**Product:** a bolt-down main fuse of the ANL pattern for low-voltage battery circuits.

**Who needs it and why**
- Boatyards, lift-truck workshops and inverter installers. It protects the main battery cable against faults.
- It is changed in cramped, dark places where a dropped nut is lost.

**Volume and cost**
- 200,000 a year.
- Works cost no more than €1.50.

**Electrical**
- 32 V DC, 250 A continuous, with no more than 25 W lost.
- Opens within 10 s at 500 A. At 6 kA it melts within 0.02 s.
- Interrupts 6 kA at 32 V. No flame or metal may escape, since fuel vapour may be present.
- At least 10 mm between live parts after opening.

**Fits existing holders**
- Two M8 or 5/16 in studs at 61.7 to 61.9 mm centres.
- Flat terminal pads, 17 mm square, centred on the studs, with 17 mm washers above.
- The holder's floor lies 4 mm below the pad faces and is open on both sides.
- The cover leaves 90 x 25 mm for the fuse.
- Nuts are tightened to 12 N m.

**Use**
- Goes on and comes off with the nuts slackened, not removed. It is only changed with the battery isolated.
- Whether it has opened must show at a glance, whichever face is up.
- Withstands a hand leaning on it with 150 N once fitted.
- Single use, no repair.

**Mass and environment**
- No more than 30 g, because the studs carry it through engine vibration.
- Damp, salty air.
- Outside insulation must put itself out (UL 94 V-0).

---

**What has to melt, and what must not**

The fuse is a conductor with one deliberately weak length, so I size that first. Copper takes about 90,000 A²s per mm⁴ to reach its melting point if no heat leaves. A strip of 1.5 x 1.52 mm has 2.28 mm², so at 6 kA it melts in 90,000 x 2.28² / 6,000² = 0.013 s. At 2.5 mm wide it would take 0.036 s, which is too slow.

Loss sets the other limit. A strip 28 mm long has 0.21 milliohm cold and the blades add about 0.02. With the strip at a mean of roughly 120 °C, resistance rises by a factor of 1.4, giving 0.32 milliohm x 250² = 20 W. I book 21 W to allow for the current crowding at the roots. A strip 1 mm wide would lose about 29 W.

The length decides the slow overload, because the heat leaves through the ends. At 500 A a 14 mm strip makes 26 W cold, and its middle rises only 26 x 0.014 / (8 x 385 x 2.28e-6) = 52 K above its roots. It wouldn't open in 10 s. At 28 mm the rise is four times as large, and the growing resistance drives it further; I estimate 5 s. At 40 mm the loss at 250 A passes 25 W. So the element is 28 mm long.

A separate element of a low-melting alloy, welded to copper blades, would run cooler on long overloads. It also adds two joints to make and inspect on every fuse, and the €1.50 doesn't invite that. I cut blades and element as one piece of half-hard copper ETP. The blades are 19.05 mm wide, 29 mm² against the element's 2.28. Strip of 1.52 mm makes the element about as wide as it is thick, which a punch can cut. In 3 mm strip it would be 0.76 mm wide, and the link's 13 g would double and break the 30 g limit. Silver plating keeps the bolted faces sound in salt air.

**Getting on and off under slack nuts**

Two closed holes would need the nuts off. Two slots open to the same side would slide on, but with loose nuts the whole fuse could slide off again. I use one of each kind: a fork open to the end and a hook open to the side, both 8.7 mm wide, at 61.7 mm. The fork slides on first, then the fuse swings until the hook's slot meets the second stud. If the hook shakes loose, the fork still holds.

The swing needs checking. With the fork pushed fully home, the hook's inner wall is 57.0 mm from the fork stud's centre. It starts 7.0 mm off the axis, where the 2.5 mm corner ends. That is 57.4 mm on the diagonal, plus 4 mm of stud radius: it passes from about 61.45 mm, so 61.7 has a little in hand.

The body hangs between the pads and swings past their corners, which lie 12.0 mm from the stud's centre. A body 36.6 mm long ends 12.55 mm from it, or about 12.2 with the fork pushed home. A longer body would soon catch.

**A chamber that can be looked into**

A sand-filled tube quenches an arc well but hides the element. A clear plastic housing shows it, but the common grades would soften beside an element whose middle I expect at 135 to 165 °C in normal service. At 32 V the arc needs little help: its electrodes take about 20 V, and the remaining 12 V is used up by some 6 mm of arc at 2 V/mm. An air-filled chamber should do, so I build a flat stack with a window on both faces.

The outer plates are GPO-3 laminate, 1.5 mm thick, 36.6 x 22.2 mm. It is rated V-0 and resists tracking. It is still organic, so I keep the arc off it. An inner plate of 1.2 mm mica board lies on each face of the link, with the same 12.2 x 8.2 mm window and a channel 28 x 4 mm that follows the element to its roots. Clear mica panes, 0.35 mm thick, roof the chamber and lap it by 2 mm or more. Each sits in a rebate 0.4 mm deep on the inside of the outer plate, so pressure pushes it onto its ledge. At an assumed 5 bar the stress is 0.49 x 0.5 x (8.2 / 0.35)² = 134 MPa, high enough that the panes must be proved by test.

Two mica spacers of the link's thickness close the sides. Their pointed ends key into seats in the blade roots with 0.1 mm of gap. The four bent gaps total 4 x 0.1 x 1.52 = 0.6 mm², which bleeds off gas and should quench flame.

**Keeping wrench torque out of the element**

The blades must hold together without the element. Four stock semi-tubular brass rivets, 2.3 mm, go through the blade roots at 21.6 x 14.2 mm. If all 12 N m reached one blade, the other stud would push back with 12 / 0.0617 = 194 N. The tightened blade's rivet pair, 41.65 mm from that stud, would then take 194 x 41.65 / 14.2, about 570 N each; the 194 N itself barely adds to that. That bears on the copper at 163 MPa, against a yield of 250. The element only has to follow the small play in the holes. The mica plates have 2.6 mm holes against 2.4 in copper and laminate, so the rivets don't bear on mica.

For the 150 N hand, each pad carries 75 N at 22.35 mm from the middle, 1,680 N mm to be shared between the middle and the clamped ends. Even if the ends took it all, the blade would see 1,680 / 7.34 = 229 MPa. I assume that the middle takes half. With the laminate plates working alone, they see 840 / 8.3 = 101 MPa, against about 125 for GPO-3.

**Making 200,000**

The link comes from a progressive die. It needs round corners, and it must travel in magazines and frames, because loose handling would bend the element. The outer plates need a rebate, which blanking can't give, and our presses take no laminate; they are drilled and routed from the inner face in one set-up. The rebate's 2 mm corners admit a 3.175 mm cutter. Inner plates, spacers and panes are cut on steel-rule dies, so they are plain flat outlines. The rivets are bought.

Assembly starts by fixing a pane in each outer plate with silicate cement. Four rivets stand head down in a nest. On go the back plate, an inner plate, the link, both spacers with cement on their faces only, the second inner plate and the front plate. One press stroke rolls all four tails.

**Check against the brief**

- **Size and fit:** met at nominal sizes. The fuse is 81 x 22.2 mm inside 90 x 25. Rivet heads reach 3.2 mm below the blade, above a floor at 4. Both stud sizes fit over the whole range of centres, with the nuts only slackened. The body swings past the pads' corners with only 0.15 mm to spare, so its place on the link must be gauged.
- **Mass:** met, 22 g.
- **Gap after opening:** likely missed on overloads. With the element burnt away it is 12.6 mm between blade roots and 16.9 between rivet heads, which are live, but stubs that don't burn back far enough would shorten it. At 500 A the middle melts first, and by the arc sum above, 6 mm can be enough to put the arc out, against the 10 mm required. The element must be changed so that more than 10 mm of it always goes, then tested from slow overloads up to 6 kA.
- **Torque and hand load:** to be tested. Blades and laminate hold by the sums above, but these leave out the rivets' bending where they cross the mica, and the brittle mica's share of the hand load.
- **Visible state:** to be tested. A window on each face shows the element's middle, where it melts, but the arc may darken the panes.
- **Outside insulation:** the laminate is a V-0 grade; to be tested at 1.1 mm, its thickness under the rebate.
- **Salt air:** silver and nickel finishes chosen; to be tested.
- **250 A and 25 W:** 21 W calculated; to be tested.
- **Melting times:** 0.013 s at 6 kA calculated, 5 s at 500 A estimated; to be tested.
- **6 kA without flame or metal escaping:** to be tested. This is the largest risk, in the panes and the vent gaps.
- **Fuel vapour on long overloads:** missed. Just under the melting current the bare blades can light it.
- **Cost:** not costed. The one-piece link, die-cut mica and stock rivets serve it.

The price of plain copper is a weak spot on long overloads. Just under the melting current, which I estimate at 365 to 400 A, the roots may reach 360 to 460 °C. The mica bears that; the outer plates may scorch. The bare blades beside the body get nearly as hot, enough to light fuel vapour. Tin at the element's middle, which the model lacks, could part it at a lower heat by alloying with the copper. But 1 mm of this element weighs 20 mg, and even if molten tin takes up 5% of its weight in copper, dissolving that much needs 0.4 g, about 55 mm³. A mere spot would have to work by slower alloying, which I can't time by a sum. Before release, trials must settle how much tin it takes and how it is held, and show that the element still carries 250 A for good, yet opens on any overload before the bare copper can light the vapour. If tin can't do both, the one-piece link must give way to a separate low-melting element.

design.py (build123d, millimetres) builds the pieces and their assembly, and ends with product, the parts list, where each made piece names the folder of its shop programs. Its other words: joins: how the copies of a body hold; order: each copy with the way it comes from, and how far; stands: false if it is held, hung or bolted down; mounted: what a wall, door or bench holds; set: formed after fitting; yearly: how many are made in a year; spec: the ratings, loads, sizes and flows of such a product; tools: tool points with their payload.

FILE: design.py
"""ANL bolt-down fuse, 250 A, 32 V DC: a copper link in a mica-lined chamber, riveted between laminate plates."""
from math import cos, radians, tan

from build123d import *

# Link: fork blade, element and hook blade in one, of half-hard strip (yield 250 MPa)
LENGTH, BLADE_W, LINK_T = 81, 19.05, 1.52
# Strip fuse 61 at the ANL's own pitch: its holders have M8 or 5/16 in studs at 61.7 to 61.9; it swings on from 61.5
STUD_PITCH, SLOT_W = 61.7, 8.7
TIP_R, HEEL_R = 2.5, 1.5
ELEMENT_W = 1.5  # a plain strip, 2.3 mm2: melts in 0.02 s at about 4.8 kA
ELEMENT_L = 28
RELIEF_W = 3  # slot along each side of the element
WAIST_R = 0.8

# Outer plates, of laminate
BODY_L, BODY_W, PLATE_T, BODY_R = 36.6, 22.2, 1.5, 0.5
WINDOW_L, WINDOW_W = 12.2, 8.2
RIVET_DX, RIVET_DY, HOLE_D = 21.6, 14.2, 2.4

# Inner plates, of mica board, so that no laminate touches the link or faces the arc
INNER_T, INNER_HOLE_D = 1.2, 2.6
CHANNEL_W = 4  # carries the chamber on to the element's roots

# Spacers, of mica board as thick as the link: cemented and clamped between the inner plates, they shut the chamber
SPACER_L = 11.6
SPACER_W = (BODY_W - WINDOW_W) / 2
SPACER_Y = (BODY_W - SPACER_W) / 2
KEY_ANGLE = 30  # pointed ends key into the blade roots
KEY_PLAY = 0.1  # these bent gaps bleed off the gas and are too narrow for a flame
KEY_SLOPE = tan(radians(KEY_ANGLE))
KEY_X = SPACER_L / 2 + SPACER_W / 2 * KEY_SLOPE
SEAT_X = KEY_X + KEY_PLAY / cos(radians(KEY_ANGLE))

# Clear mica panes roof the chamber; each is cemented in a rebate, onto which the arc's pressure pushes it
PANE_T = 0.35  # bears 5 bar across the window
PANE_LAP, PANE_R = 2, 2
PANE_SIDE_L, PANE_END_W = 8, 7  # tapered to pass between the rivets
REBATE_DEPTH, REBATE_PLAY = 0.4, 0.2  # with room for the cement

# Stock semi-tubular rivets: low head on the back, tail rolled over on the front
SHANK_D, BORE_D, RIM_D = 2.3, 1.7, 3.4
HEAD_D, HEAD_H, HEAD_EDGE = 4.7, 0.5, 0.3
BORE_DEPTH = 1.2  # under the plate's face
RIM_H = (RIM_D - BORE_D) / 4

# Heights in the stack; the fuse lies on its rivet heads
GRIP = 2 * (PLATE_T + INNER_T) + LINK_T
Z_BACK, Z_FRONT = HEAD_H, HEAD_H + GRIP
Z_LINK = Z_BACK + PLATE_T + INNER_T
LEDGE_T = PLATE_T - REBATE_DEPTH


def both_ends(half):
    """A closed outline from the corners of its +x half."""
    return half + [(-x, *rest) for x, *rest in reversed(half)]


def pane_corners(play=0):
    end = (ELEMENT_L / 2 + PANE_LAP + play, PANE_END_W / 2 + play)
    side = (PANE_SIDE_L / 2, WINDOW_W / 2 + PANE_LAP + play)
    return both_ends([(x, -y) for x, y in (side, end)] + [end, side])


RIVETS = [(sx * RIVET_DX / 2, sy * RIVET_DY / 2) for sx, sy in ((-1, -1), (-1, 1), (1, 1), (1, -1))]
SPACER = both_ends([(SPACER_L / 2, -SPACER_W / 2), (KEY_X, 0), (SPACER_L / 2, SPACER_W / 2)])
RELIEF_Y = ELEMENT_W / 2 + RELIEF_W
WAIST = both_ends([(SEAT_X - abs(y - SPACER_Y) * KEY_SLOPE, y) for y in (BLADE_W / 2, SPACER_Y, RELIEF_Y)]
                  + [(ELEMENT_L / 2, RELIEF_Y), (ELEMENT_L / 2, ELEMENT_W / 2)])


def make_link():
    with BuildPart() as link:
        with BuildSketch() as blades:
            Rectangle(LENGTH, BLADE_W)
            with Locations((-LENGTH / 2, 0)):  # fork
                SlotCenterToCenter(LENGTH - STUD_PITCH, SLOT_W, mode=Mode.SUBTRACT)
            with Locations((STUD_PITCH / 2, -BLADE_W / 2)):  # hook
                SlotCenterToCenter(BLADE_W, SLOT_W, rotation=90, mode=Mode.SUBTRACT)
            rows, columns = blades.vertices().group_by(Axis.Y), blades.vertices().group_by(Axis.X)
            fillet(set(rows[0] + columns[0]), TIP_R)
            fillet(blades.vertices().group_by(Axis.X)[-1].sort_by(Axis.Y)[-1], HEEL_R)
        extrude(amount=LINK_T)
        with BuildSketch():  # the waist leaves the element, and a seat for each spacer
            Polygon(*WAIST, align=None)
            mirror(about=Plane.XZ)
        extrude(amount=LINK_T, both=True, mode=Mode.SUBTRACT)
        fillet(link.edges().filter_by(Axis.Z).filter_by_position(Axis.X, -BODY_L / 2, BODY_L / 2), WAIST_R)
        with Locations(*RIVETS):
            Hole(HOLE_D / 2)
    return link.part


def plate(thickness, hole_d):
    with BuildPart() as part:
        with BuildSketch():
            RectangleRounded(BODY_L, BODY_W, BODY_R)
            SlotOverall(WINDOW_L, WINDOW_W, mode=Mode.SUBTRACT)
        extrude(amount=thickness)
        with Locations(*RIVETS):
            Hole(hole_d / 2)
    return part.part


def make_outer_plate():
    with BuildPart() as outer:
        add(plate(PLATE_T, HOLE_D))
        with BuildSketch(Plane.XY.offset(LEDGE_T)) as rebate:
            Polygon(*pane_corners(REBATE_PLAY), align=None)
            fillet(rebate.vertices(), PANE_R)
        extrude(amount=REBATE_DEPTH, mode=Mode.SUBTRACT)
    return outer.part


def make_inner_plate():
    with BuildPart() as inner:
        add(plate(INNER_T, INNER_HOLE_D))
        with BuildSketch():
            SlotOverall(ELEMENT_L, CHANNEL_W)
        extrude(amount=INNER_T, mode=Mode.SUBTRACT)
    return inner.part


def make_spacer():
    with BuildPart() as spacer:
        with BuildSketch() as outline:
            Polygon(*SPACER, align=None)
            fillet(outline.vertices(), WAIST_R)
        extrude(amount=LINK_T)
    return spacer.part


def make_pane():
    with BuildPart() as pane:
        with BuildSketch() as outline:
            Polygon(*pane_corners(), align=None)
            fillet(outline.vertices(), PANE_R)
        extrude(amount=PANE_T)
    return pane.part


def make_rivet():
    """As set, with z = 0 under the head."""
    with BuildPart() as rivet:
        with BuildSketch(Plane.XZ):
            with BuildLine():
                Polyline((0, -HEAD_H), (0, GRIP), (SHANK_D / 2, GRIP), (SHANK_D / 2, 0),
                         (HEAD_D / 2, 0), (HEAD_D / 2, -HEAD_EDGE))
                TangentArc((0, -HEAD_H), (HEAD_D / 2, -HEAD_EDGE), tangent=(1, 0))
            make_face()
        revolve(axis=Axis.Z)
        with Locations((0, 0, GRIP)):
            Hole(BORE_D / 2, BORE_DEPTH)
        with BuildSketch(Plane.XZ):  # rolled rim
            with Locations((BORE_D / 2 + RIM_H, GRIP)):
                Circle(RIM_H)
                Circle(RIM_H - (SHANK_D - BORE_D) / 2, mode=Mode.SUBTRACT)
                Rectangle(RIM_D, RIM_D, align=(Align.CENTER, Align.MAX), mode=Mode.SUBTRACT)
        revolve(axis=Axis.Z)
    return rivet.part


if __name__ == "__main__":
    link, outer, inner = make_link(), make_outer_plate(), make_inner_plate()
    spacer, pane, rivet = make_spacer(), make_pane(), make_rivet()
    sides = [Location((0, 0, Z_BACK)), Location((0, 0, Z_FRONT), (180, 0, 0))]
    assembly = Compound(children=[
        Location((0, 0, Z_LINK)) * link,  # Link-1
        *[side * outer for side in sides],  # Outer plate
        *[side * Location((0, 0, LEDGE_T)) * pane for side in sides],  # Pane
        *[side * Location((0, 0, PLATE_T)) * inner for side in sides],  # Inner plate
        *[Location((0, y, Z_LINK)) * spacer for y in (-SPACER_Y, SPACER_Y)],  # Spacer
        *[Location((x, y, Z_BACK)) * rivet for x, y in RIVETS],  # Rivet
    ])

RIVET_COPIES = [f"Rivet-{n + 1}" for n in range(len(RIVETS))]
PINNED = ["Outer plate-1", "Inner plate-1", "Link-1", "Inner plate-2", "Outer plate-2"]
GLAZING = [{"group": name, "steps": [{"put": [f"Outer plate-{n}"]},
                                     {"put": [f"Pane-{n}"], "from": [0, 0, way], "travel": 3}]}
           for name, n, way in (("back", 1, 1), ("front", 2, -1))]
LAYERS = [["@back"], ["Inner plate-1"], ["Link-1"], ["Spacer-1", "Spacer-2"], ["Inner plate-2"], ["@front"]]
MICA_BOARD = {"material": "mica sheet", "finish": "#b8a07c plastic"}  # rigid grade: doesn't burn or track, bears 500 C

product = {
    "name": "ANL bolt-down fuse link",
    "yearly": 200000,
    "pieces": {
        "Link": {"folder": "link", "material": "copper ETP", "finish": "silver"},
        "Outer plate": {"folder": "outer_plate", "material": "GPO-3 laminate", "finish": "#ac9068 plastic"},
        "Inner plate": {"folder": "inner_plate", **MICA_BOARD},
        "Spacer": {"folder": "spacer", **MICA_BOARD},
        "Pane": {"folder": "pane", "material": "mica sheet", "finish": "clear"},
        "Rivet": {"bought": "semi-tubular rivet 2.3 x 8, low head, nickel-plated brass",
                  "material": "brass C260", "finish": "nickel", "set": True},
    },
    # Each rim is rolled over the front plate only; the layers behind are pinned and clamped by it
    "joins": [[copy, layer, "stake"] for copy in RIVET_COPIES for layer in PINNED]
    # The glue is heat-resistant silicate cement
    + [[f"Pane-{n}", f"Outer plate-{n}", "glue"] for n in (1, 2)]
    + [[f"Spacer-{n}", f"Inner plate-{m}", "glue"] for n in (1, 2) for m in (1, 2)],
    "stands": False, "mounted": ["Link-1"],  # in use both blades are bolted to the holder
    "order": [*GLAZING, {"put": RIVET_COPIES}, *[{"put": layer, "from": [0, 0, 1], "travel": 12} for layer in LAYERS]],
    "spec": {
        "mates": [["Link-1", "strip fuse 61", [0, 0, Z_LINK], [0, 0, -1]]],
        # With the holder's nuts slack the hook swings off toward +y, then the fork slides off
        "swap": {"pull": [0, 1, 0], "grip": "Outer plate-2", "release": "stud nuts", "live": False, "tools": True},
        "volts": 32, "amps": 250, "hz": 0, "ka": 6, "watts_lost": 21, "cooling": "AN", "ip": 0,
        "loads": [{"on": "Outer plate-2", "newtons": 150, "way": [0, 0, -1]}],  # a hand leaning on the body
        "size": [LENGTH, BODY_W, Z_FRONT + RIM_H], "grams": 22,
    },
}
